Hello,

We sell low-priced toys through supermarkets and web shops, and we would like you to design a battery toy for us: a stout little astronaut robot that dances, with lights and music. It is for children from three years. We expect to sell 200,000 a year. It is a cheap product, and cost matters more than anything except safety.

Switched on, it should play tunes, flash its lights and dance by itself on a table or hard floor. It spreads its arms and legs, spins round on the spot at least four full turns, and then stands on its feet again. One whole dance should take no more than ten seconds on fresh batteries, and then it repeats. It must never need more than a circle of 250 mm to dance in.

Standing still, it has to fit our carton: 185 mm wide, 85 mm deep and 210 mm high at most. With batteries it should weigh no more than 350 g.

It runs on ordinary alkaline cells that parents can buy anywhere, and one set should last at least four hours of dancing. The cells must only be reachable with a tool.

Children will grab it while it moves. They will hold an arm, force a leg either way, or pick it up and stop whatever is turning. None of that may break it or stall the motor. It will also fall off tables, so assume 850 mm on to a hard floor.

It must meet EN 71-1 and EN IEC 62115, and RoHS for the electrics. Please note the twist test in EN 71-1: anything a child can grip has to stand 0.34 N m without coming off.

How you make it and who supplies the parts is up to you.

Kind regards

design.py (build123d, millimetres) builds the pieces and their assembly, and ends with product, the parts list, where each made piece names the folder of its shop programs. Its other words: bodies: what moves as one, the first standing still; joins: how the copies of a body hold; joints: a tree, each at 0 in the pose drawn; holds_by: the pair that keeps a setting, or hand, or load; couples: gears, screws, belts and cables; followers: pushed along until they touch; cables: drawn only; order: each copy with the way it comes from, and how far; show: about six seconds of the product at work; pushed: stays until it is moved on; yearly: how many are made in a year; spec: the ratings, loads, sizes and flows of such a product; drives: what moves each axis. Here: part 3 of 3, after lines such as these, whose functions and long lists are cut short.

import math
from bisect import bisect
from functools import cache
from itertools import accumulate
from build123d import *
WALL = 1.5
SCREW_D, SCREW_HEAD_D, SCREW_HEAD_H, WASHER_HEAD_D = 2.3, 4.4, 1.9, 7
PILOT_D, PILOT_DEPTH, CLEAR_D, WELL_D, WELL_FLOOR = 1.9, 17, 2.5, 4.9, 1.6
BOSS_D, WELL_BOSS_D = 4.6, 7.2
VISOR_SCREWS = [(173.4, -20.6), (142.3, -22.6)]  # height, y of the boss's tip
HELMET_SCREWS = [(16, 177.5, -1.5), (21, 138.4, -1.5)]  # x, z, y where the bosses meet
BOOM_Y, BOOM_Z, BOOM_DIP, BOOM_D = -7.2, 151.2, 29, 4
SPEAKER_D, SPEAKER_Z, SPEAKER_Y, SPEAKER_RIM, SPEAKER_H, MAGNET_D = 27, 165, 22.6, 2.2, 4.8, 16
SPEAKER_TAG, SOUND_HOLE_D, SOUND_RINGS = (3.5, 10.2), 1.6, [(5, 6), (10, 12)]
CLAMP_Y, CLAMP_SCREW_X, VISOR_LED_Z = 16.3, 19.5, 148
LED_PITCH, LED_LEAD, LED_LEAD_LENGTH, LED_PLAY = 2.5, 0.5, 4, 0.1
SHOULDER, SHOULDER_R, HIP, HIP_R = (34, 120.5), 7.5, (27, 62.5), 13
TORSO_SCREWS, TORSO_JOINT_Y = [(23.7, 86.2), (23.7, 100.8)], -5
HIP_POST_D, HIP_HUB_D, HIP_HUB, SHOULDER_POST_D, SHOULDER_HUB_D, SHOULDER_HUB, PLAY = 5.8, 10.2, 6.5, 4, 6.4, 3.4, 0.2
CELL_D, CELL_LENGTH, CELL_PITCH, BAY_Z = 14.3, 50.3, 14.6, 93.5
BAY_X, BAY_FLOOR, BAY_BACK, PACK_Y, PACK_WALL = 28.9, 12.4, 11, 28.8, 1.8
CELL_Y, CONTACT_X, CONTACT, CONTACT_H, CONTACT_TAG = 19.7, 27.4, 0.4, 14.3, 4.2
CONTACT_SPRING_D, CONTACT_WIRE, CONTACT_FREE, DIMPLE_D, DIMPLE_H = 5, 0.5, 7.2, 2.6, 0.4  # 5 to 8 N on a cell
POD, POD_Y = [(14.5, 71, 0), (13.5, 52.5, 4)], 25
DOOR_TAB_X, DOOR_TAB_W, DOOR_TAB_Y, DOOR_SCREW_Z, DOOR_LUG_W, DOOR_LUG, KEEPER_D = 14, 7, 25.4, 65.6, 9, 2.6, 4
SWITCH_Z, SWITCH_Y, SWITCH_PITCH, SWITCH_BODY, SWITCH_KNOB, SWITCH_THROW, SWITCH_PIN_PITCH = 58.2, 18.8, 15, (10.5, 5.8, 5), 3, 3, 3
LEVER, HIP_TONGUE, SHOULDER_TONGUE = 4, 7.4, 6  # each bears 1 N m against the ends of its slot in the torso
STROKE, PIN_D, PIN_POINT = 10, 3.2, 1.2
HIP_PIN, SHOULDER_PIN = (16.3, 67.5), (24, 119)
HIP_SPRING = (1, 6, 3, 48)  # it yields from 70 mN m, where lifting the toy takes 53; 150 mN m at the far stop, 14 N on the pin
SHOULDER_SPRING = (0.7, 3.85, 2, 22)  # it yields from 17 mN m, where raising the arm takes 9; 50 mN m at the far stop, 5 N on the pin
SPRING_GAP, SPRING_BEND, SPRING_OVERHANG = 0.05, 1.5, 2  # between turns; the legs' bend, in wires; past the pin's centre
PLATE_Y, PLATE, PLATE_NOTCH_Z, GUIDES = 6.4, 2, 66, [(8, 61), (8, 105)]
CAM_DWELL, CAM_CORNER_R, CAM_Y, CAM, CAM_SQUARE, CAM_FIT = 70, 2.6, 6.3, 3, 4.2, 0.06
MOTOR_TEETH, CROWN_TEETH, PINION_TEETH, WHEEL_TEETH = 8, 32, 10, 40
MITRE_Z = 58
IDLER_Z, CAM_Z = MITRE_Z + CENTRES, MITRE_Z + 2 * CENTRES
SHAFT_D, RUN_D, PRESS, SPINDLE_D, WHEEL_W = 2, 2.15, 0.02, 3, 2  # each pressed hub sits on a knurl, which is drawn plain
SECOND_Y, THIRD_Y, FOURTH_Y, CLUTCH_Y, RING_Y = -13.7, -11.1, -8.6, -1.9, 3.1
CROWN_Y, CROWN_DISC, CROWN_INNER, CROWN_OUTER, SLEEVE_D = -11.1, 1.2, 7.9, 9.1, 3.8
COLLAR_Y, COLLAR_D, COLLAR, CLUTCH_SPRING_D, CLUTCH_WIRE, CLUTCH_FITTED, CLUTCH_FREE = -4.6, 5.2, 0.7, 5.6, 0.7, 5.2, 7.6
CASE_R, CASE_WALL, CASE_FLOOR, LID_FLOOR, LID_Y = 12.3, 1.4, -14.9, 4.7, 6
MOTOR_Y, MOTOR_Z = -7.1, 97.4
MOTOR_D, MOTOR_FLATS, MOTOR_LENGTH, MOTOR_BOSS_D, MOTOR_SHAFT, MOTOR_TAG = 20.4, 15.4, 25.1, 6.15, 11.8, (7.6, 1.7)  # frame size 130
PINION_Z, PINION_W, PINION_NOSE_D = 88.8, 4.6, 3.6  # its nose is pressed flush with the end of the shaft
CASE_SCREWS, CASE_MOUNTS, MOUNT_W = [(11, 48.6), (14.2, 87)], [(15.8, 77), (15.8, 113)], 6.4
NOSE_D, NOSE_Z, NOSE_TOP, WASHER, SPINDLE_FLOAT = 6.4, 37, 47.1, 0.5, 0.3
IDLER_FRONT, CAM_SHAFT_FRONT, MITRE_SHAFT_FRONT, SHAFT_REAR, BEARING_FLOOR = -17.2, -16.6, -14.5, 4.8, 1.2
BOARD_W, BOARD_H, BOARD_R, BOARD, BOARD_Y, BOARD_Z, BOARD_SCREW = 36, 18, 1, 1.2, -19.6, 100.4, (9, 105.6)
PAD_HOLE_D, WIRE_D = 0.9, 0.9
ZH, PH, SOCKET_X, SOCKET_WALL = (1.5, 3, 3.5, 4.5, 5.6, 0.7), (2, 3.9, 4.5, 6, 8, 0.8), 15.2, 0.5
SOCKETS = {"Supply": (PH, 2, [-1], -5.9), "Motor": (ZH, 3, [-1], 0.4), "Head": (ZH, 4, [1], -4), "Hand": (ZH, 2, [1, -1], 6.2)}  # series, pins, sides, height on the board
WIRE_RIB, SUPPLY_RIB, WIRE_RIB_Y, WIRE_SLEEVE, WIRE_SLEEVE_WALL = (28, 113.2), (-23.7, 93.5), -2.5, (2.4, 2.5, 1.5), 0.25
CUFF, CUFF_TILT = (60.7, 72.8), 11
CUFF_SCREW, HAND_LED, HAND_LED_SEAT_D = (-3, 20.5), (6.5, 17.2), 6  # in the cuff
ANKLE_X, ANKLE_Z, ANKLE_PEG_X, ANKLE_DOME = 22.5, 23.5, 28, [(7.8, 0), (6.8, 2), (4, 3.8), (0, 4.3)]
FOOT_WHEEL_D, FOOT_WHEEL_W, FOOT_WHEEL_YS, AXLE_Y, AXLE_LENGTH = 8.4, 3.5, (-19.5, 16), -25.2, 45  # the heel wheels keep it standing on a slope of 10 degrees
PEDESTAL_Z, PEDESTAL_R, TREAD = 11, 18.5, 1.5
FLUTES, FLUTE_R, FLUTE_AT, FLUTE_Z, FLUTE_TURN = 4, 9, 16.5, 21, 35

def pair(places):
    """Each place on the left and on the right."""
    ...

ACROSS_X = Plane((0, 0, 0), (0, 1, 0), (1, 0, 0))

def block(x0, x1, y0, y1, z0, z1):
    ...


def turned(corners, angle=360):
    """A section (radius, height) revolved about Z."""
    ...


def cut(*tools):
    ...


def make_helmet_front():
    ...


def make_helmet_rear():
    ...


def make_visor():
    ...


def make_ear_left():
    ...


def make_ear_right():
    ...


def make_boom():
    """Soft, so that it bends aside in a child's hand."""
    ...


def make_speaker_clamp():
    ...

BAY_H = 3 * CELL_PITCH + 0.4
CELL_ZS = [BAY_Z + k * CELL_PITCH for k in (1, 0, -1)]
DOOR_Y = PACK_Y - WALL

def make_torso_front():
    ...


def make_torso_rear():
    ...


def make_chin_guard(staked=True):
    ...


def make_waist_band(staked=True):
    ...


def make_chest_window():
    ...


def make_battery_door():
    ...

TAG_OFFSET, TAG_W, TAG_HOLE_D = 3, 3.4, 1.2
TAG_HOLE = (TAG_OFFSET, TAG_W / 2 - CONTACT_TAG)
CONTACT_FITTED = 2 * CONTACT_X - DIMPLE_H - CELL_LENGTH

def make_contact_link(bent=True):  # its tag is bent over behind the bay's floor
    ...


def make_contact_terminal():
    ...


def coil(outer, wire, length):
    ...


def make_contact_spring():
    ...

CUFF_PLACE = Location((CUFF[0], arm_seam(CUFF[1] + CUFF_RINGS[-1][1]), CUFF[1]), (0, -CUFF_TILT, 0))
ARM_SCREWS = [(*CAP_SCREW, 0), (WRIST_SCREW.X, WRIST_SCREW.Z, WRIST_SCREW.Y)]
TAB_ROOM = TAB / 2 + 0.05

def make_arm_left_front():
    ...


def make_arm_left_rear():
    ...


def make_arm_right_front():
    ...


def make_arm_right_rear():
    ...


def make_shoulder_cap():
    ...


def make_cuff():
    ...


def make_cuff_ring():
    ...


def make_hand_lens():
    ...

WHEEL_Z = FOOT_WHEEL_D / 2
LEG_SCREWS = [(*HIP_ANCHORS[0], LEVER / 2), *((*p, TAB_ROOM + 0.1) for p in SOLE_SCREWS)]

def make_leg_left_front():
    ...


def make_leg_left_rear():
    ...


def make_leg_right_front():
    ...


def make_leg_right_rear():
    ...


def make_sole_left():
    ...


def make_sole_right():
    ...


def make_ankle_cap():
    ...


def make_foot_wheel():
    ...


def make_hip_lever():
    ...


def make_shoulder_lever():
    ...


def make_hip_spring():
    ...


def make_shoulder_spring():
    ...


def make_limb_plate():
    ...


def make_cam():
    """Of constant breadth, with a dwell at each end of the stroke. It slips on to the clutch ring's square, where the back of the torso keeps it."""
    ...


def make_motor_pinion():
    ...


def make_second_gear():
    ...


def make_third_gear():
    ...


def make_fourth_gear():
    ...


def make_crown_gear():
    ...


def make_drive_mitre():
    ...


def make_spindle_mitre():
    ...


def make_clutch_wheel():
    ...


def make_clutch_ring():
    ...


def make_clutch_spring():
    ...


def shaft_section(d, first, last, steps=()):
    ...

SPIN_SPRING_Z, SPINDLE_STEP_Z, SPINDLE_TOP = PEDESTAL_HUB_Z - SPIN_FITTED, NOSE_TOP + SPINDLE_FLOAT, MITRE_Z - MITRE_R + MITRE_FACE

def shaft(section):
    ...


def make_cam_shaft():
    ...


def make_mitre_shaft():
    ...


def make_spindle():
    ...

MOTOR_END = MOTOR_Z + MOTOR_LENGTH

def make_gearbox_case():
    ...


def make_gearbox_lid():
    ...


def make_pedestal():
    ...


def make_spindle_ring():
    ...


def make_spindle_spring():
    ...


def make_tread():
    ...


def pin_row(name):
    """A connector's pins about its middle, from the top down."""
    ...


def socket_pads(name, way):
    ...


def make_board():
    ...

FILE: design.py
def make_plug(name, grip=PRESS):
    """It stands on the floor of its socket, whose walls grip it, with its key in the socket's slot."""
    (_, ends, width, height, mated, _), row = SOCKETS[name][0], pin_row(name)
    length = row[0] - row[-1] + ends
    with BuildPart() as plug:
        with BuildSketch(Plane.XY.offset(2 * SOCKET_WALL)):
            Rectangle(length - 2 * SOCKET_WALL + grip, width - 2 * SOCKET_WALL + grip)
        extrude(amount=height - 2 * SOCKET_WALL)
        with BuildSketch(Plane.XY.offset(height)):
            Rectangle(length, width - 2 * SOCKET_WALL)
        extrude(amount=mated - height)
        add(block(-0.5, 0.5, 0, width / 2, height / 2, mated))
    return plug.part


def make_socket(name):
    (_, ends, width, height, _, _), row = SOCKETS[name][0], pin_row(name)
    with BuildPart() as socket:
        with BuildSketch():
            Rectangle(row[0] - row[-1] + ends, width)
        extrude(amount=height)
        cut(make_plug(name, 0))
        with BuildSketch(), Locations(*((u, 0) for u in row)):
            Circle(LED_LEAD / 2)
        extrude(amount=-BOARD - 1.3)
    return socket.part


def make_screw(length, head_d=SCREW_HEAD_D):
    with BuildPart() as screw:
        with BuildSketch(Plane.XZ):
            washer = [(head_d / 2, 0), (head_d / 2, 0.6), (SCREW_HEAD_D / 2, 0.6)] if head_d > SCREW_HEAD_D else [(head_d / 2, 0)]
            Polygon((0, -length), (0.25, -length), (SCREW_D / 2, 0.8 * SCREW_D - length), (SCREW_D / 2, 0), *washer, (SCREW_HEAD_D / 2, 1.1), (1.45, SCREW_HEAD_H), (0, SCREW_HEAD_H), align=None)
        revolve(axis=Axis.Z)
        with BuildSketch(Plane.XY.offset(SCREW_HEAD_H)):
            Rectangle(2.4, 0.5)
            Rectangle(0.5, 2.4)
        extrude(amount=-1, mode=Mode.SUBTRACT)
    return screw.part


def make_pin(length):
    return shaft([(0, 0), (SHAFT_D / 2 - 0.2, 0), (SHAFT_D / 2, 0.2), (SHAFT_D / 2, length - 0.2), (SHAFT_D / 2 - 0.2, length), (0, length)])


def make_washer(bore_d, outer):
    return coil(outer, (outer - bore_d) / 2, WASHER)


def make_wire_sleeve():
    length, depth, width = WIRE_SLEEVE
    with BuildPart() as sleeve:
        with BuildSketch(ACROSS_X):
            RectangleRounded(depth, width, 0.6)
            RectangleRounded(depth - 2 * WIRE_SLEEVE_WALL, width - 2 * WIRE_SLEEVE_WALL, 0.4, mode=Mode.SUBTRACT)
        extrude(amount=length / 2, both=True)
    return sleeve.part


def make_cell():
    return shaft([(0, 0), (CELL_D / 2 - 0.4, 0), (CELL_D / 2, 0.5), (CELL_D / 2, CELL_LENGTH - 1.7), (CELL_D / 2 - 0.4, CELL_LENGTH - 1.2), (2.55, CELL_LENGTH - 1.2), (2.55, CELL_LENGTH), (0, CELL_LENGTH)])


def make_led(d):
    height = 1.72 * d
    with BuildPart() as led:
        add(turned([(0, 0), (d / 2 + 0.4, 0), (d / 2 + 0.4, 1), (d / 2, 1), (d / 2, height, d / 2 - 0.1), (0, height)]))
        with BuildSketch(), Locations(*pair([(LED_PITCH / 2, 0)])):
            Rectangle(LED_LEAD, LED_LEAD)
        extrude(amount=-LED_LEAD_LENGTH)
    return led.part


def make_motor():
    with BuildPart() as motor:
        with BuildSketch():
            Circle(MOTOR_D / 2)
            Rectangle(MOTOR_D, MOTOR_FLATS, mode=Mode.INTERSECT)
        extrude(amount=-MOTOR_LENGTH)
        add([Solid.make_cylinder(MOTOR_BOSS_D / 2, 1.6), Solid.make_cylinder(MOTOR_BOSS_D / 2, 2.1, Plane((0, 0, -MOTOR_LENGTH - 2.1)))])
        with BuildSketch(Plane.XY.offset(-MOTOR_LENGTH)), Locations(*((way * MOTOR_TAG[0], way * MOTOR_TAG[1]) for way in (1, -1))):
            Rectangle(0.4, 1.8)
        extrude(amount=-3)
        cut(Solid.make_cylinder(SHAFT_D / 2 + 0.03, MOTOR_LENGTH + 2, Plane((0, 0, -MOTOR_LENGTH))))
    return motor.part


def make_motor_shaft():
    return shaft(shaft_section(SHAFT_D, -MOTOR_LENGTH + 0.05, MOTOR_SHAFT))


def make_speaker():
    with BuildPart() as speaker:
        add(turned([(0, 0.8), (SPEAKER_D / 2 - 1.2, 0.3), (SPEAKER_D / 2 - 1.2, 0), (SPEAKER_D / 2, 0), (SPEAKER_D / 2, SPEAKER_RIM), (MAGNET_D / 2, SPEAKER_RIM + 0.3), (MAGNET_D / 2, SPEAKER_H, 0.5), (0, SPEAKER_H)]))
        with BuildSketch(Plane.XY.offset(SPEAKER_RIM)), Locations(*pair([SPEAKER_TAG])):
            Rectangle(2, 2)
        extrude(amount=0.8)
    return speaker.part


def make_switch():
    length, width, height = SWITCH_BODY
    with BuildPart() as switch:
        with BuildSketch():
            RectangleRounded(SWITCH_PITCH + BOSS_D, width, 1)
            with Locations(*pair([(SWITCH_PITCH / 2, 0)])):
                Circle(CLEAR_D / 2, mode=Mode.SUBTRACT)
        extrude(amount=-0.4)
        Box(length, width, height, align=(Align.CENTER, Align.CENTER, Align.MAX))
        cut(block(-(SWITCH_KNOB + SWITCH_THROW) / 2, (SWITCH_KNOB + SWITCH_THROW) / 2, -SWITCH_KNOB / 2 - 0.05, SWITCH_KNOB / 2 + 0.05, -1, 1),
            block(-(SWITCH_KNOB + SWITCH_THROW) / 2 - 1, (SWITCH_KNOB + SWITCH_THROW) / 2 + 1, -SWITCH_KNOB / 2 - 0.05, SWITCH_KNOB / 2 + 0.05, -3.05, -0.95))
        with BuildSketch(Plane.XY.offset(-height)), GridLocations(SWITCH_PIN_PITCH, 1, 3, 1):
            Rectangle(0.4, 1.4)
        extrude(amount=-2.5)
    return switch.part


def make_switch_knob():
    with BuildPart() as knob:
        add([block(-SWITCH_KNOB / 2, SWITCH_KNOB / 2, -SWITCH_KNOB / 2, SWITCH_KNOB / 2, -1, POD_Y - SWITCH_Y + 1.8), block(-SWITCH_KNOB / 2 - 0.9, SWITCH_KNOB / 2 + 0.9, -SWITCH_KNOB / 2, SWITCH_KNOB / 2, -3, -1)])
    return knob.part


# Places

def rearward(x, y, z):
    """A piece's Z points to the rear, and its X up."""
    return Plane((x, y, z), (0, 0, 1), (0, 1, 0)).location


def forward(x, y, z):
    """A piece's Z points to the front, and its Y up."""
    return Plane((x, y, z), (1, 0, 0), (0, -1, 0)).location


def on_end_wall(way, x, y, z):
    """A piece's Z points along X, to the side way, and its Y to the rear."""
    return Plane((way * x, y, z), (0, 0, -way), (way, 0, 0)).location


def other_side(place):
    """The place on the right of a piece that is the same before and behind."""
    return Pos(0, 2 * place.position.Y, 0) * Rot(0, 0, 180) * place


def on_hub(pivot, pin, spring, way):
    """A scissor spring lies behind its lever, with its legs toward the pin."""
    return Plane((way * pivot[0], LEVER / 2 + SPRING_GAP + spring[0] / 2, pivot[1]), (way * (pin[0] - pivot[0]), 0, pin[1] - pivot[1]), (0, 1, 0)).location


def on_board(name):
    return [rearward(way * SOCKET_X, BOARD_Y, BOARD_Z + SOCKETS[name][3]) for way in SOCKETS[name][2]]


HAND_LED_PLACE = Pos(HAND_LED[0], 0, HAND_LED[1] + 1) * Rot(180, 0, 90)
CUFFS = [CUFF_PLACE, other_side(CUFF_PLACE)]
CELL_ENDS = [(1, CELL_ZS[0]), (-1, CELL_ZS[1]), (1, CELL_ZS[2])]  # the side of each plus pole
SHORT_SCREW, MIDDLE_SCREW, SCREW, LONG_SCREW = 5, 6, 8, 12

if __name__ == "__main__":
    short_screw, middle_screw, screw, long_screw, washer_screw = make_screw(SHORT_SCREW), make_screw(MIDDLE_SCREW), make_screw(SCREW), make_screw(LONG_SCREW), make_screw(SHORT_SCREW, WASHER_HEAD_D)
    cap, cuff, cuff_ring, lens, ankle_cap, wheel, axle = make_shoulder_cap(), make_cuff(), make_cuff_ring(), make_hand_lens(), make_ankle_cap(), make_foot_wheel(), make_pin(AXLE_LENGTH)
    hip_lever, shoulder_lever, link, terminal, spring, cell, led = make_hip_lever(), make_shoulder_lever(), make_contact_link(), make_contact_terminal(), make_contact_spring(), make_cell(), make_led(3)
    hip_spring, shoulder_spring, hand_socket, hand_plug = make_hip_spring(), make_shoulder_spring(), make_socket("Hand"), make_plug("Hand")
    sides = [Location(), Rot(0, 0, 180)]
    assembly = Compound(children=[
        Location() * make_torso_front(),  # Torso front-1
        Location() * make_torso_rear(),  # Torso rear-1
        Location() * make_chin_guard(),  # Chin guard-1
        Location() * make_waist_band(),  # Waist band-1
        Location() * make_chest_window(),  # Chest window-1
        Location() * make_battery_door(),  # Battery door-1
        Location() * make_helmet_front(),  # Helmet front-1
        Location() * make_helmet_rear(),  # Helmet rear-1
        Location() * make_visor(),  # Visor-1
        Location() * make_ear_left(),  # Ear left-1
        Location() * make_ear_right(),  # Ear right-1
        Location((0, BOOM_Y, BOOM_Z), (BOOM_DIP, 0, 0)) * make_boom(),  # Microphone boom-1
        Location((0, CLAMP_Y, SPEAKER_Z)) * make_speaker_clamp(),  # Speaker clamp-1
        forward(0, SPEAKER_Y, SPEAKER_Z) * make_speaker(),  # Speaker-1
        forward(0, CLAMP_Y + 1, VISOR_LED_Z) * make_led(5),  # Visor LED-1
        Location() * make_arm_left_front(),  # Arm left front-1
        Location() * make_arm_left_rear(),  # Arm left rear-1
        Location() * make_arm_right_front(),  # Arm right front-1
        Location() * make_arm_right_rear(),  # Arm right rear-1
        *[side * cap for side in sides],  # Shoulder cap
        *[place * cuff for place in CUFFS],  # Cuff
        *[place * cuff_ring for place in CUFFS],  # Cuff ring
        *[place * lens for place in CUFFS],  # Hand lens
        *[place * HAND_LED_PLACE * led for place in CUFFS],  # Hand LED
        *[side * Pos(SHOULDER[0], 0, SHOULDER[1]) * shoulder_lever for side in sides],  # Shoulder lever
        *[on_hub(SHOULDER, SHOULDER_PIN, SHOULDER_SPRING, way) * shoulder_spring for way in (1, -1)],  # Shoulder spring
        Location() * make_leg_left_front(),  # Leg left front-1
        Location() * make_leg_left_rear(),  # Leg left rear-1
        Location() * make_leg_right_front(),  # Leg right front-1
        Location() * make_leg_right_rear(),  # Leg right rear-1
        Location() * make_sole_left(),  # Sole left-1
        Location() * make_sole_right(),  # Sole right-1

        *[side * Location((ANKLE_X, 0, ANKLE_Z), (0, 0, 180)) * ankle_cap for side in sides],  # Ankle cap
        *[side * Pos(HIP[0], 0, HIP[1]) * hip_lever for side in sides],  # Hip lever
        *[on_hub(HIP, HIP_PIN, HIP_SPRING, way) * hip_spring for way in (1, -1)],  # Hip spring
        *[rearward(x, AXLE_Y, WHEEL_Z) * axle for x, _ in pair([HIP])],  # Axle
        *[rearward(x, y, WHEEL_Z) * wheel for x, _ in pair([HIP]) for y in FOOT_WHEEL_YS],  # Foot wheel
        Location() * make_gearbox_case(),  # Gearbox case-1
        Location() * make_gearbox_lid(),  # Gearbox lid-1
        Location((0, MOTOR_Y, MOTOR_Z), (180, 0, 0)) * make_motor(),  # Motor-1
        Location((0, MOTOR_Y, MOTOR_Z), (180, 0, 0)) * make_motor_shaft(),  # Motor rotor-1
        Location((0, MOTOR_Y, PINION_Z)) * make_motor_pinion(),  # Motor pinion-1
        rearward(0, CROWN_Y, CAM_Z) * make_crown_gear(),  # Crown gear-1
        rearward(0, SECOND_Y, IDLER_Z) * make_second_gear(),  # Second gear-1
        rearward(0, THIRD_Y, MITRE_Z) * make_third_gear(),  # Third gear-1
        rearward(0, FOURTH_Y, IDLER_Z) * make_fourth_gear(),  # Fourth gear-1
        rearward(0, IDLER_FRONT, IDLER_Z) * make_pin(SHAFT_REAR - IDLER_FRONT),  # Idler pin-1
        rearward(0, 0, MITRE_Z) * make_mitre_shaft(),  # Mitre shaft-1
        rearward(0, 0, MITRE_Z) * make_drive_mitre(),  # Drive mitre-1
        Location((0, 0, MITRE_Z)) * make_spindle_mitre(),  # Spindle mitre-1
        Location() * make_spindle(),  # Spindle-1
        Location((0, 0, NOSE_Z - WASHER)) * make_washer(3.2, 7),  # Thrust washer-1
        Rot(0, 0, FLUTE_TURN) * make_pedestal(),  # Pedestal-1
        Rot(0, 0, FLUTE_TURN) * make_spindle_ring(),  # Spindle ring-1
        Location((0, 0, SPIN_SPRING_Z)) * make_spindle_spring(),  # Spindle spring-1
        Location((0, 0, PEDESTAL_Z)) * make_tread(),  # Tread-1
        rearward(0, 0, CAM_Z) * make_cam_shaft(),  # Cam shaft-1
        rearward(0, COLLAR_Y + COLLAR, CAM_Z) * make_clutch_spring(),  # Clutch spring-1
        rearward(0, RING_Y, CAM_Z) * make_clutch_wheel(),  # Clutch wheel-1
        rearward(0, RING_Y, CAM_Z) * make_clutch_ring(),  # Clutch ring-1
        rearward(0, CAM_Y, CAM_Z) * make_cam(),  # Cam-1
        Location() * make_limb_plate(),  # Limb plate-1
        forward(0, BOARD_Y, BOARD_Z) * make_board(),  # Board-1
        forward(0, BOARD_Y - BOARD, BOARD_Z) * led,  # Chest LED-1
        on_board("Supply")[0] * make_socket("Supply"),  # Supply socket-1
        on_board("Supply")[0] * make_plug("Supply"),  # Supply plug-1
        on_board("Motor")[0] * make_socket("Motor"),  # Motor socket-1
        on_board("Motor")[0] * make_plug("Motor"),  # Motor plug-1
        on_board("Head")[0] * make_socket("Head"),  # Head socket-1
        on_board("Head")[0] * make_plug("Head"),  # Head plug-1
        *[place * hand_socket for place in on_board("Hand")],  # Hand socket
        *[place * hand_plug for place in on_board("Hand")],  # Hand plug
        rearward(0, SWITCH_Y, SWITCH_Z) * Rot(0, 0, 90) * make_switch(),  # Switch-1
        rearward(-SWITCH_THROW / 2, SWITCH_Y, SWITCH_Z) * Rot(0, 0, 90) * make_switch_knob(),  # Switch knob-1
        *[on_end_wall(way, CONTACT_X, BAY_FLOOR, BAY_Z + way * CELL_PITCH / 2) * link for way in (1, -1)],  # Contact link
        *[on_end_wall(way, CONTACT_X, BAY_FLOOR, BAY_Z - way * CELL_PITCH) * terminal for way in (1, -1)],  # Contact terminal
        *[on_end_wall(-way, CONTACT_X - CONTACT_FITTED, CELL_Y, z) * spring for way, z in CELL_ENDS],  # Contact spring
        *[on_end_wall(way, CONTACT_X - DIMPLE_H - CELL_LENGTH, CELL_Y, z) * cell for way, z in CELL_ENDS],  # Cell
        *[rearward(x, y + WELL_FLOOR, z) * screw for x, z, y in pair(HELMET_SCREWS)],  # Helmet screw
        *[rearward(0, y, z) * washer_screw for z, y in VISOR_SCREWS],  # Visor screw
        *[forward(x, CLAMP_Y - WALL, z) * screw for x, z in pair([(CLAMP_SCREW_X, SPEAKER_Z)])],  # Clamp screw
        *[rearward(x, y + WELL_FLOOR, z) * screw for x, z, y in pair([(*HIP, HIP_HUB + PLAY / 2), *((*p, TORSO_JOINT_Y) for p in TORSO_SCREWS)])],  # Torso screw
        *[rearward(x, y + TAB_ROOM + WELL_FLOOR, z) * screw for x, z, y in pair(ARM_SCREWS)],  # Arm screw
        *[rearward(x, y + WELL_FLOOR, z) * long_screw for x, z, y in pair(LEG_SCREWS)],  # Leg screw
        *[rearward(x, WELL_FLOOR, z) * screw for x, z in pair(CASE_SCREWS)],  # Gearbox screw
        *[rearward(x, CASE_FLOOR, z) * middle_screw for x, z in pair(CASE_MOUNTS)],  # Mounting screw
        *[rearward(x, PLATE_Y + PLATE + PLAY, z) * washer_screw for x, z in pair(GUIDES)],  # Plate screw
        *[rearward(x, BOARD_Y, z) * middle_screw for x, z in pair([BOARD_SCREW])],  # Board screw
        *[forward(x, SWITCH_Y - 0.4, z) * short_screw for x, z in pair([(SWITCH_PITCH / 2, SWITCH_Z)])],  # Switch screw
        rearward(0, POD_Y + WALL, DOOR_SCREW_Z) * screw,  # Door screw-1
        rearward(0, POD_Y - WASHER - 0.1, DOOR_SCREW_Z) * make_washer(SCREW_D, KEEPER_D),  # Retaining washer-1
        *[Pos(x, WIRE_RIB_Y - WIRE_SLEEVE[1] / 2, z) * make_wire_sleeve() for x, z in pair([WIRE_RIB])],  # Wire sleeve
    ])


def made(name, material, finish):
    return {name: {"folder": name.lower().replace(" ", "_"), "material": material, "finish": finish, **({"set": True} if name in ("Chin guard", "Waist band", "Contact link") else {})}}


def copies(name, *numbers):
    return [f"{name}-{n}" for n in numbers or [1]]


def put(names, way, travel=30):
    """A step for each copy; a name without a number is the only copy."""
    return [{"put": [n if n[-1].isdigit() or n[0] == "@" else f"{n}-1"], "from": list(way), "travel": travel} for n in ([names] if isinstance(names, str) else names)]


def group(name, first, *steps):
    return [{"group": name, "steps": [{"put": first if isinstance(first, list) else [first]}, *(s for step in steps for s in step)]}]


WHITE, BLUE, GREY, BLACK, NATURAL, SMOKE = "#f4f3ee plastic", "#1c96ee plastic", "#8a8e90 plastic", "black plastic", "#ece8da plastic", "#22202e plastic"
ACETAL = "acetal (POM)"
MADE = [
    *((n, "ABS", WHITE) for n in ("Torso front", "Torso rear", "Battery door", "Helmet front", "Helmet rear", "Speaker clamp", "Arm left front", "Arm left rear", "Arm right front", "Arm right rear",
                                  "Leg left front", "Leg left rear", "Leg right front", "Leg right rear", "Pedestal")),
    *((n, "ABS", BLUE) for n in ("Ear left", "Ear right", "Shoulder cap", "Sole left", "Sole right", "Ankle cap")),
    *((n, "ABS", GREY) for n in ("Chin guard", "Waist band", "Cuff", "Cuff ring")),
    *((n, "ABS", BLACK) for n in ("Gearbox case", "Gearbox lid")),
    ("Visor", "PC", SMOKE), ("Chest window", "PC", "#6e7276 plastic"), ("Hand lens", "PC", "clear"), ("Tread", "TPE", "black rubber"), ("Foot wheel", ACETAL, BLACK), ("Spindle ring", ACETAL, WHITE),
    ("Microphone boom", "TPU", BLUE), ("Hip lever", "PA6-GF30", WHITE), ("Shoulder lever", "PA6-GF30", WHITE),
    *((n, ACETAL, NATURAL) for n in ("Crown gear", "Third gear", "Spindle mitre", "Clutch wheel", "Limb plate")),
    *((n, "PA6", NATURAL) for n in ("Motor pinion", "Second gear", "Fourth gear", "Drive mitre", "Clutch ring", "Cam")),
    *((n, "cold-heading steel C10C", "nickel") for n in ("Cam shaft", "Mitre shaft", "Spindle")),
    *((n, "steel DC01", "nickel") for n in ("Contact link", "Contact terminal")),
    ("Contact spring", "spring steel", "nickel"), *((f"{n} spring", "spring steel", "steel") for n in ("Clutch", "Spindle", "Hip", "Shoulder")), ("Board", "FR4", "green plastic")]
TAPPING = {"bought": f"TAPPING {SCREW_D}x{SCREW}"}
WASHER_SCREW = {"bought": f"washer-head tapping screw for plastics {SCREW_D} x {SHORT_SCREW}", "material": "steel", "finish": "zinc steel", "grams": 0.35,
                "threads": [{"male": True, "d": SCREW_D, "pitch": -1, "from": [0, 0, 0], "to": [0, 0, -SHORT_SCREW]}]}
MOTOR = "brushed DC motor, frame 130, 4.5 V 1.1 W 7000 rpm, knurled shaft"
SWITCH = f"miniature slide switch, one pole, ear holes {SWITCH_PITCH} apart, 1.5 A 30 V"
CONNECTORS = {"Supply": ("B2B-PH-K", "PHR-2", 2), "Motor": ("B3B-ZR", "ZHR-3", 1), "Head": ("B4B-ZR", "ZHR-4", 1), "Hand": ("B2B-ZR", "ZHR-2", 1)}  # socket, plug, amps
BOUGHT = {
    **{f"{n} screw": TAPPING for n in ("Helmet", "Clamp", "Torso", "Arm", "Gearbox", "Door")}, **{f"{n} screw": {"bought": f"TAPPING {SCREW_D}x{MIDDLE_SCREW}"} for n in ("Mounting", "Board")},
    "Switch screw": {"bought": f"TAPPING {SCREW_D}x{SHORT_SCREW}"}, "Leg screw": {"bought": f"TAPPING {SCREW_D}x{LONG_SCREW}"}, "Visor screw": WASHER_SCREW, "Plate screw": WASHER_SCREW,
    "Axle": {"bought": f"steel toy axle {SHAFT_D} x {AXLE_LENGTH}", "material": "steel", "finish": "nickel", "grams": 1.1}, "Thrust washer": {"bought": "ISO7089 M3"},
    "Idler pin": {"bought": f"steel gear axle {SHAFT_D} x {SHAFT_REAR - IDLER_FRONT:.0f}, length within 0.1", "material": "steel", "finish": "nickel", "grams": 0.54},
    **{f"{name} {part}": {"bought": f"JST {number} connector {part}, {amps} A", "material": "PA6", "finish": NATURAL, "grams": 0.1} for name, (*numbers, amps) in CONNECTORS.items() for part, number in zip(("socket", "plug"), numbers)},
    # The retaining washer grips the door screw's thread and keeps it in the door; its bore is drawn at the thread's size
    "Retaining washer": {"bought": f"nylon retaining washer for a {SCREW_D} screw, {KEEPER_D} x {WASHER}", "material": "PA6", "finish": NATURAL, "grams": 0.01},
    "Wire sleeve": {"bought": "soft PVC sleeve, bore 1.6, cut to length", "material": "PVC", "finish": BLACK, "grams": 0.01},
    "Cell": {"bought": "CELL AA", "grams": 23}, "Visor LED": {"bought": "LED 5", "finish": "clear"}, "Chest LED": {"bought": "LED 3", "finish": "clear"}, "Hand LED": {"bought": "LED 3", "finish": "clear"},
    "Motor": {"bought": MOTOR, "material": "steel", "finish": "zinc steel", "grams": 23.1}, "Motor rotor": {"bought": MOTOR, "material": "steel", "finish": "steel", "grams": 0.9},
    "Speaker": {"bought": "loudspeaker 27 mm, 8 ohm 0.5 W", "material": "steel", "finish": "zinc steel", "grams": 5},
    "Switch": {"bought": SWITCH, "material": "steel", "finish": "zinc steel", "grams": 0.9}, "Switch knob": {"bought": SWITCH, "material": "PA6", "finish": BLACK, "grams": 0.1}}

TO_REAR, TO_FRONT, UP, DOWN = (0, 1, 0), (0, -1, 0), (0, 0, 1), (0, 0, -1)
SIDES = [("left", 1, 1), ("right", 2, -1)]  # name, number of the copies, sign of x
STAGE = -WHEEL_TEETH / PINION_TEETH
CAM_SPEED = 7000 * 6 / (CROWN_TEETH / MOTOR_TEETH * STAGE ** 4)  # degrees a second


def swing(pivot, pin):
    return round(math.degrees(math.atan2(pin[1] - pivot[1], pivot[0] - pin[0]) - math.atan2(pin[1] - STROKE - pivot[1], pivot[0] - pin[0])), 1)


def hinge(name, moves, at, axis=TO_REAR, on="torso", **more):
    return {"name": name, "type": "hinge", "on": on, "moves": moves, "at": list(at), "axis": list(axis), **more}


def leg_steps(side, n, way):
    return group(f"{side} leg", f"Leg {side} front-1", put([f"Hip lever-{n}", f"Hip spring-{n}", f"Ankle cap-{n}", f"Leg {side} rear", f"Leg screw-{n}", f"Axle-{n}", f"Foot wheel-{2 * n}"], TO_REAR, 50), put(f"Foot wheel-{2 * n - 1}", TO_FRONT),
                 put(f"Sole {side}", DOWN), put(copies("Leg screw", n + 2, n + 4), TO_REAR))


def arm_steps(side, n, way):
    up = (-way * math.sin(math.radians(CUFF_TILT)), 0, math.cos(math.radians(CUFF_TILT)))
    down = [-v for v in up]
    return (group(f"{side} hand", f"Cuff-{n}", put(f"Hand LED-{n}", up), put([f"Hand lens-{n}", f"Cuff ring-{n}"], down))
            + group(f"{side} arm", f"Arm {side} front-1", put([f"Shoulder lever-{n}", f"Shoulder spring-{n}", f"Arm {side} rear"], TO_REAR), put(f"@{side} hand", down), put(f"Arm screw-{n + 2}", TO_REAR)))


PLUGS = [(name, n + 1) for name, (_, _, sides, _) in SOCKETS.items() for n in range(len(sides))]
ORDER = [
    *group("motor", ["Motor-1", "Motor rotor-1"], put("Motor pinion", DOWN)),
    *group("third shaft", "Mitre shaft-1", put("Third gear", TO_FRONT), put("Drive mitre", TO_REAR)),
    *group("middle gears", "Fourth gear-1", put("@third shaft", DOWN)),
    *group("clutch", "Cam shaft-1", put(["Clutch spring", "Clutch wheel", "Clutch ring"], TO_REAR)),
    *group("pedestal", "Pedestal-1", put("Tread", DOWN)),
    # The spindle stands on its head while ring and mitre are pressed on, and is then laid into the split nose with its pedestal
    *group("spindle", "Spindle-1", put(["Spindle spring", "@pedestal", "Spindle ring", "Thrust washer", "Spindle mitre"], UP, 50)),
    *group("gearbox", "Gearbox case-1", put(["Idler pin", "Second gear", "Crown gear", "@middle gears", "@motor", "@clutch", "@spindle", "Gearbox lid", *copies("Gearbox screw", 1, 2, 3, 4), "Cam"], TO_REAR, 40)),
    *(step for s in SIDES for step in leg_steps(*s) + arm_steps(*s)),
    *group("board", "Board-1", put("Chest LED", TO_FRONT), put([f"{name} socket-{n}" for name, n in PLUGS], TO_REAR)),
    *group("link 1", "Contact link-1", put("Contact spring-2", (-1, 0, 0))), *group("link 2", "Contact link-2", put("Contact spring-3", (1, 0, 0))), *group("minus terminal", "Contact terminal-2", put("Contact spring-1", (1, 0, 0))),
    *group("back", "Torso rear-1", put(["@link 1", "@link 2", "@minus terminal", "Contact terminal-1"], TO_REAR), [{"put": ["Switch-1", "Switch knob-1"], "from": TO_FRONT, "travel": 40}], put(copies("Switch screw", 1, 2), TO_FRONT)),
    *group("clamp", "Speaker clamp-1", put("Visor LED", TO_REAR)),
    *group("face", "Helmet front-1", put(["Visor", *copies("Visor screw", 1, 2)], TO_REAR, 45)),
    *group("back of head", "Helmet rear-1", put(["Speaker", "@clamp", *copies("Clamp screw", 1, 2), "Ear left", "Ear right"], TO_FRONT, 45)),
    {"put": ["Torso front-1"]},
    *put("Chest window", TO_REAR, 45), *put(["Waist band", "Chin guard"], TO_FRONT, 40),
    # Each group comes with its lead soldered on. The plugs go in while the board lies open, with gearbox, back and back of head lying beside on their slack; a nest holds the limbs down for the limb plate
    *put(["@board", *copies("Board screw", 1, 2), "@left arm", "@right arm", *copies("Wire sleeve", 1, 2), *(f"{name} plug-{n}" for name, n in PLUGS),
          "@gearbox", *copies("Mounting screw", 1, 2, 3, 4), "@left leg", "@right leg", "Limb plate", *copies("Plate screw", 1, 2, 3, 4),
          "@back", *copies("Torso screw", 1, 2, 3, 4, 5, 6)], TO_REAR, 60),
    *put(copies("Shoulder cap", 1, 2), UP), *put(copies("Arm screw", 1, 2), TO_REAR),
    *put("@back of head", TO_REAR, 50), *put("@face", TO_FRONT, 50), *put([*copies("Helmet screw", 1, 2, 3, 4), *copies("Cell", 1, 2, 3), "Retaining washer"], TO_REAR, 40),
    {"put": ["Battery door-1"], "turn": {"at": [0, DOOR_Y, BAY_Z + BAY_H / 2], "axis": [1, 0, 0], "angle": 10}, "path": [[0, 0.4, -2.4], [0, 20, 0]]},
    *put("Door screw", TO_REAR), *put("Microphone boom", (1, 0, 0))]

TORSO_PIECES = {  # by the number of copies
    1: ("Torso front", "Torso rear", "Chin guard", "Waist band", "Chest window", "Battery door", "Door screw", "Retaining washer", "Helmet front", "Helmet rear", "Visor", "Ear left", "Ear right", "Microphone boom", "Speaker clamp",
        "Speaker", "Visor LED", "Gearbox case", "Gearbox lid", "Motor", "Idler pin", "Board", "Chest LED", "Switch", "Supply socket", "Supply plug", "Motor socket", "Motor plug", "Head socket", "Head plug"),
    2: ("Hand socket", "Hand plug", "Contact link", "Contact terminal", "Visor screw", "Clamp screw", "Board screw", "Switch screw", "Wire sleeve"), 3: ("Contact spring", "Cell"), 4: ("Helmet screw", "Gearbox screw", "Mounting screw", "Plate screw"), 6: ("Torso screw",)}


def wire(colour, way, points, arm=()):
    """A wire through points on the torso and then on the arm, on the side way."""
    spots = [Vector(way * x, y, z) for x, y, z in (*points, *arm)]
    bodies = ["torso"] * len(points) + ["left arm" if way == 1 else "right arm"] * len(arm)
    headings = [((here - before).normalized() + (after - here).normalized()).normalized() for before, here, after in zip(spots, spots[1:], spots[2:])]
    headings = [(spots[1] - spots[0]).normalized(), *headings, (spots[-1] - spots[-2]).normalized()]
    return {"d": WIRE_D, "finish": f"{colour} plastic", "through": [[body, list(spot), list(heading)] for body, spot, heading in zip(bodies, spots, headings)]}


def from_plug(name, k):
    """The first stretch of the wire in a plug's pole k."""
    top = BOARD_Y + SOCKETS[name][0][4]
    return [(SOCKET_X, y, BOARD_Z + socket_pads(name, 1)[k][1]) for y in (top, top + 2)]


def in_rib(rib, k):
    return [(abs(rib[0]) + step * WIRE_SLEEVE[0], WIRE_RIB_Y - WIRE_SLEEVE[1] / 2 + 0.5 - k, rib[1]) for step in (-1, 0, 1)]


def hand_lead(k):
    return tuple((CUFF_PLACE * HAND_LED_PLACE * Pos((0.5 - k) * LED_PITCH, 0, 1 - LED_LEAD_LENGTH)).position)


def to_head(k):
    """Side by side, up the gearbox's flank and through the neck, to a loop in the helmet that lets its back lie beside the torso."""
    y = -5 + 1.1 * k
    return [*from_plug("Head", k), (14.3, y - 2.5, 101.5 - 1.3 * k), (13.6, y, 107 - k), (13.6, y, 122), (12, y + 1, 131), (13, y + 4, 148), (11, y + 6, 163), (0, y + 7, 169), (-12, y + 8, 163)]


TAG_Y, SWITCH_PIN_Y = BAY_FLOOR + TAG_HOLE[1], SWITCH_Y - SWITCH_BODY[2] - 2
SPEAKER_Y_IN, SPEAKER_TAG_Z = SPEAKER_Y - SPEAKER_RIM - 0.8, SPEAKER_Z + SPEAKER_TAG[1]
HEAD_WAYS = [[*to_head(0), (-13, 5, 149), (-9, 11, 140), (-4, 18, 138.5), (-LED_PITCH / 2, 20.5, 143), (-LED_PITCH / 2, 20.5, VISOR_LED_Z)],
             [*to_head(1), (-14, 7, 155), (-9, 10.5, 155), (-5.5, 11, 163), (-4, 11.5, 171), (-SPEAKER_TAG[0], 15.5, SPEAKER_TAG_Z), (-SPEAKER_TAG[0], SPEAKER_Y_IN, SPEAKER_TAG_Z)],
             [*to_head(2), (-12.5, 7.5, 156.5), (-6, 8.5, 155.5), (1, 10.5, 162), (3, 11.5, 171), (SPEAKER_TAG[0], 15.5, SPEAKER_TAG_Z), (SPEAKER_TAG[0], SPEAKER_Y_IN, SPEAKER_TAG_Z)],
             [*to_head(3), (-15.5, 7.2, 156), (-12, 7.8, 148), (-6, 10.5, 139.5), (-0.5, 17, 138.5), (LED_PITCH / 2, 20.5, 143), (LED_PITCH / 2, 20.5, VISOR_LED_Z)]]
MOTOR_WAYS = [[*from_plug("Motor", 0), (14.2, -8.6, 104.5), (13.6, -7.5, 111), (13.6, -7.5, 122), (10.5, -8, 131), (2, -8.5, 135.5), (-5.5, MOTOR_Y - MOTOR_TAG[1], 132), (-MOTOR_TAG[0], MOTOR_Y - MOTOR_TAG[1], MOTOR_END + 2.8)],
              [*from_plug("Motor", 2), (14.4, -7.5, 101.5), (13.6, -5.5, 109), (13.7, -5.4, 121), (13.8, -5.5, 134), (13, -5.5, 137), (10.2, -5.4, 138.4), (7.4, -5.4, 137), (6.6, -5.4, 134), (MOTOR_TAG[0], MOTOR_Y + MOTOR_TAG[1], MOTOR_END + 2.8)]]
# The hand's wires come with a sleeve, which is cemented in the rib at the shoulder, and have their slack in a bow inside the arm.
HAND_WAYS = [([*from_plug("Hand", 0), (16.2, -9, 109.5), (17.5, -8, 114.5), (21, -6, 116), *in_rib(WIRE_RIB, 1), (35, -3.6, 114.3)], [(41.8, -3.3, 114.4), (51.3, -1.5, 113.6), (51.6, -5.5, 104.4), (52.8, -5, 99.7), (54.8, -3.8, 98), (59.3, -2.9, 97.9), (61.3, -3.6, 97.2)]),
             ([*from_plug("Hand", 1), (16.4, -7.5, 107.5), (17.8, -5.8, 113), (21.2, -4.2, 114.8), *in_rib(WIRE_RIB, 0), (35, -3, 113.3)], [(41, -3, 113.1), (47.3, -3.7, 112.4), (50.7, -3.1, 107.9), (52.6, -2.3, 102.9), (53.9, 4.1, 98.6), (57.6, 4.8, 95.8), (61.9, 2.7, 94.7)])]
PLUS_WAY = [(CONTACT_X, TAG_Y, CELL_ZS[2] - TAG_OFFSET), (22.5, TAG_Y, 74), (17, 10.5, 68), (11, 12, 64.5), (5.5, 12.5, 61), (SWITCH_PIN_PITCH, SWITCH_PIN_Y, SWITCH_Z)]
# Both supply wires leave on the right, through a rib, and have 60 of slack in a loop outside the torso's bosses: the back opens like a book.
MINUS_WAY = [*from_plug("Supply", 0), (17.3, -5.8, 94.8), *in_rib(SUPPLY_RIB, 1), (29, -5.5, 96), (30, -7.3, 103), (29.5, -12, 107.6), (28, -16.8, 103.5), (28, -14, 95), (28.3, -8.5, 86.5), (29, -3.5, 84.5), (29.5, 0.5, 88.5), (30, 3.5, 98), (29.5, 5.5, 107),
             (CONTACT_X + CONTACT, TAG_Y, CELL_ZS[0] + TAG_OFFSET)]
SWITCHED_WAY = [*from_plug("Supply", 1), (17, -5, 93.2), *in_rib(SUPPLY_RIB, 0), (30, -4.5, 96), (31.2, -6.7, 103.5), (30.5, -12, 108.8), (29, -17.6, 104), (29.2, -13.8, 94.5), (28.7, -8.5, 84), (28.7, -3, 79), (28.5, 4, 75.5), (24, 9, 71.5),
                (18, 12.5, 65), (14, 12.5, 56), (8, 11.8, 52), (2, 11.8, 53.5), (0, SWITCH_PIN_Y, SWITCH_Z)]

# One rail: 4.5 V from three LR6 cells, 0.4 A running, 1 A at stall, through the slide switch (1.5 A, the only stop), the supply plug (2 A) and the board's resettable fuse (750 mA); wires AWG 28.
# The motor draws 0.2 to 0.3 A, through its plug and a resettable fuse of its own that holds 0.3 A and trips by 0.6 A; jammed it would draw 0.8 A. Neither a held pedestal nor a held limb stalls it.
# The sound and flasher chip pulses the speaker through a transistor and a resistor, and sinks the lamps through resistors: speaker and visor hang on the head's plug, each hand on its own, and the chest's lamp stands on the board.
CABLES = [wire("red", 1, PLUS_WAY), wire("red", -1, SWITCHED_WAY), wire("black", -1, MINUS_WAY),
          *(wire(colour, -1, points) for colour, points in zip(("black", "red"), MOTOR_WAYS)), *(wire(colour, 1, points) for colour, points in zip(("white", "yellow", "yellow", "blue"), HEAD_WAYS)),
          *(wire(colour, way, points, [*arm, hand_lead(k)]) for way in (1, -1) for k, (colour, (points, arm)) in enumerate(zip(("blue", "white"), HAND_WAYS)))]

product = {
    "name": "Dancing astronaut robot with lights and music",
    "yearly": 200000,
    "pieces": {**{name: entry for piece in MADE for name, entry in made(*piece).items()}, **BOUGHT},
    "bodies": {
        # With the legs down the toy stands on its foot wheels, and the pedestal turns idly 11 above the floor. From 36 degrees at the hips it rests on the pedestal, which then stands while the toy spins on it.
        "torso": [f"{name}-{n + 1}" for count, names in TORSO_PIECES.items() for name in names for n in range(count)],
        # The pedestal turns with its spindle until it slips on its ring
        "pedestal": ["Pedestal-1", "Tread-1", "Spindle-1", "Spindle ring-1", "Spindle spring-1", "Spindle mitre-1", "Thrust washer-1"],
        "rotor": ["Motor rotor-1", "Motor pinion-1"], "crown gear": ["Crown gear-1"], "second gear": ["Second gear-1"], "third gear": ["Third gear-1", "Mitre shaft-1", "Drive mitre-1"], "fourth gear": ["Fourth gear-1"],
        # The clutch wheel turns with the cam until it slips on its ring
        "cam": ["Cam shaft-1", "Clutch spring-1", "Clutch wheel-1", "Clutch ring-1", "Cam-1"],
        "limb plate": ["Limb plate-1"], "knob": ["Switch knob-1"],
        **{f"{side} arm": [f"Arm {side} front-1", f"Arm {side} rear-1", *(f"{p}-{n}" for p in ("Shoulder lever", "Shoulder spring", "Shoulder cap", "Cuff", "Cuff ring", "Hand lens", "Hand LED")), *copies("Arm screw", n, n + 2)] for side, n, _ in SIDES},
        **{f"{side} leg": [f"Leg {side} front-1", f"Leg {side} rear-1", f"Sole {side}-1", *(f"{p}-{n}" for p in ("Hip lever", "Hip spring", "Ankle cap", "Axle")), *copies("Leg screw", n, n + 2, n + 4)] for side, n, _ in SIDES},
        **{f"{side} {end} wheel": [f"Foot wheel-{2 * n - 1 + k}"] for side, n, _ in SIDES for k, end in enumerate(("toe", "heel"))}},
    "joins": [
        *([f"{a}-1", f"{b}-1", "press"] for a, b in (("Motor pinion", "Motor rotor"), ("Third gear", "Mitre shaft"), ("Drive mitre", "Mitre shaft"), ("Spindle mitre", "Spindle"), ("Spindle ring", "Spindle"),
                                                     ("Clutch ring", "Cam shaft"))),
        *(join for name, n in PLUGS for join in ([f"{name} socket-{n}", "Board-1", "solder"], [f"{name} plug-{n}", f"{name} socket-{n}", "press"])),
        ["Chin guard-1", "Torso front-1", "stake"], ["Waist band-1", "Torso front-1", "stake"], ["Microphone boom-1", "Ear left-1", "glue"], ["Tread-1", "Pedestal-1", "glue"], *([f"Wire sleeve-{n}", "Torso front-1", "glue"] for n in (1, 2)), ["Visor LED-1", "Speaker clamp-1", "glue"], ["Chest LED-1", "Board-1", "solder"],
        # All solder is lead-free SAC305 (RoHS)
        ["Contact spring-1", "Contact terminal-2", "solder"], ["Contact spring-2", "Contact link-1", "solder"], ["Contact spring-3", "Contact link-2", "solder"],
        *(join for side, n, _ in SIDES for join in ([f"Cuff ring-{n}", f"Cuff-{n}", "glue"], [f"Hand LED-{n}", f"Cuff-{n}", "glue"]))],
    "joints": [
        hinge("body spin", "pedestal", (0, 0, NOSE_Z), DOWN), hinge("cam", "cam", (0, 0, CAM_Z)), hinge("fourth gear", "fourth gear", (0, 0, IDLER_Z)), hinge("third gear", "third gear", (0, 0, MITRE_Z)), hinge("second gear", "second gear", (0, 0, IDLER_Z)),
        hinge("crown gear", "crown gear", (0, 0, CAM_Z)), hinge("motor", "rotor", (0, MOTOR_Y, MOTOR_Z), UP),
        {"name": "limb plate", "type": "slide", "on": "torso", "moves": "limb plate", "at": [0, PLATE_Y, CAM_Z], "axis": DOWN, "range": [0, STROKE]},
        {"name": "switch", "type": "slide", "on": "torso", "moves": "knob", "at": [0, SWITCH_Y, SWITCH_Z], "axis": [1, 0, 0], "range": [0, SWITCH_THROW], "holds_by": ["Switch knob-1", "Switch-1"]},
        *(hinge(f"{side} shoulder", f"{side} arm", (way * SHOULDER[0], 0, SHOULDER[1]), (0, -way, 0), range=[0, swing(SHOULDER, SHOULDER_PIN)]) for side, _, way in SIDES),
        *(hinge(f"{side} hip", f"{side} leg", (way * HIP[0], 0, HIP[1]), (0, -way, 0), range=[0, swing(HIP, HIP_PIN)]) for side, _, way in SIDES),
        *(hinge(f"{side} {end} wheel", f"{side} {end} wheel", (way * HIP[0], y, WHEEL_Z), on=f"{side} leg") for side, _, way in SIDES for end, y in zip(("toe", "heel"), FOOT_WHEEL_YS))],
    "couples": [
        {"follows": "fourth gear", "drive": "cam", "ratio": STAGE, "between": ["Fourth gear-1", "Clutch wheel-1"]},
        {"follows": "third gear", "drive": "fourth gear", "ratio": STAGE, "between": ["Third gear-1", "Fourth gear-1"]},
        {"follows": "second gear", "drive": "third gear", "ratio": STAGE, "between": ["Second gear-1", "Third gear-1"]},
        {"follows": "crown gear", "drive": "second gear", "ratio": STAGE, "between": ["Crown gear-1", "Second gear-1"]},
        {"follows": "motor", "drive": "crown gear", "ratio": CROWN_TEETH / MOTOR_TEETH, "between": ["Motor pinion-1", "Crown gear-1"]},
        {"follows": "body spin", "drive": "third gear", "ratio": 1, "between": ["Spindle mitre-1", "Drive mitre-1"]}],
    "followers": [{"joint": "limb plate", "between": ["Limb plate-1", "Cam-1"], "pushed": True},
                  *({"joint": f"{side} {joint.lower()}", "between": [f"{joint} spring-{n}", "Limb plate-1"], "pushed": True} for side, n, _ in SIDES for joint in ("Shoulder", "Hip"))],
    # The one motor gives 0.6 mN m, or about 0.27 N m at the cam, of which the spin takes a share; the clutch sets the peak.
    "drives": [{"joint": "cam", "by": ["Motor-1", "Motor rotor-1"], "rated": 0.12, "peak": 0.2, "speed": round(CAM_SPEED)}],
    "cables": CABLES,
    "order": ORDER,
    "show": [{"move": {"switch": SWITCH_THROW}, "seconds": 0.3}, {"light": True, "seconds": 0.2}, {"move": {"cam": 360}, "seconds": round(360 / CAM_SPEED, 1), "steady": True}],
    "spec": {"size": [165, 75, 190], "grams": 315, "volts": 4.5, "watts": 1.6},
}
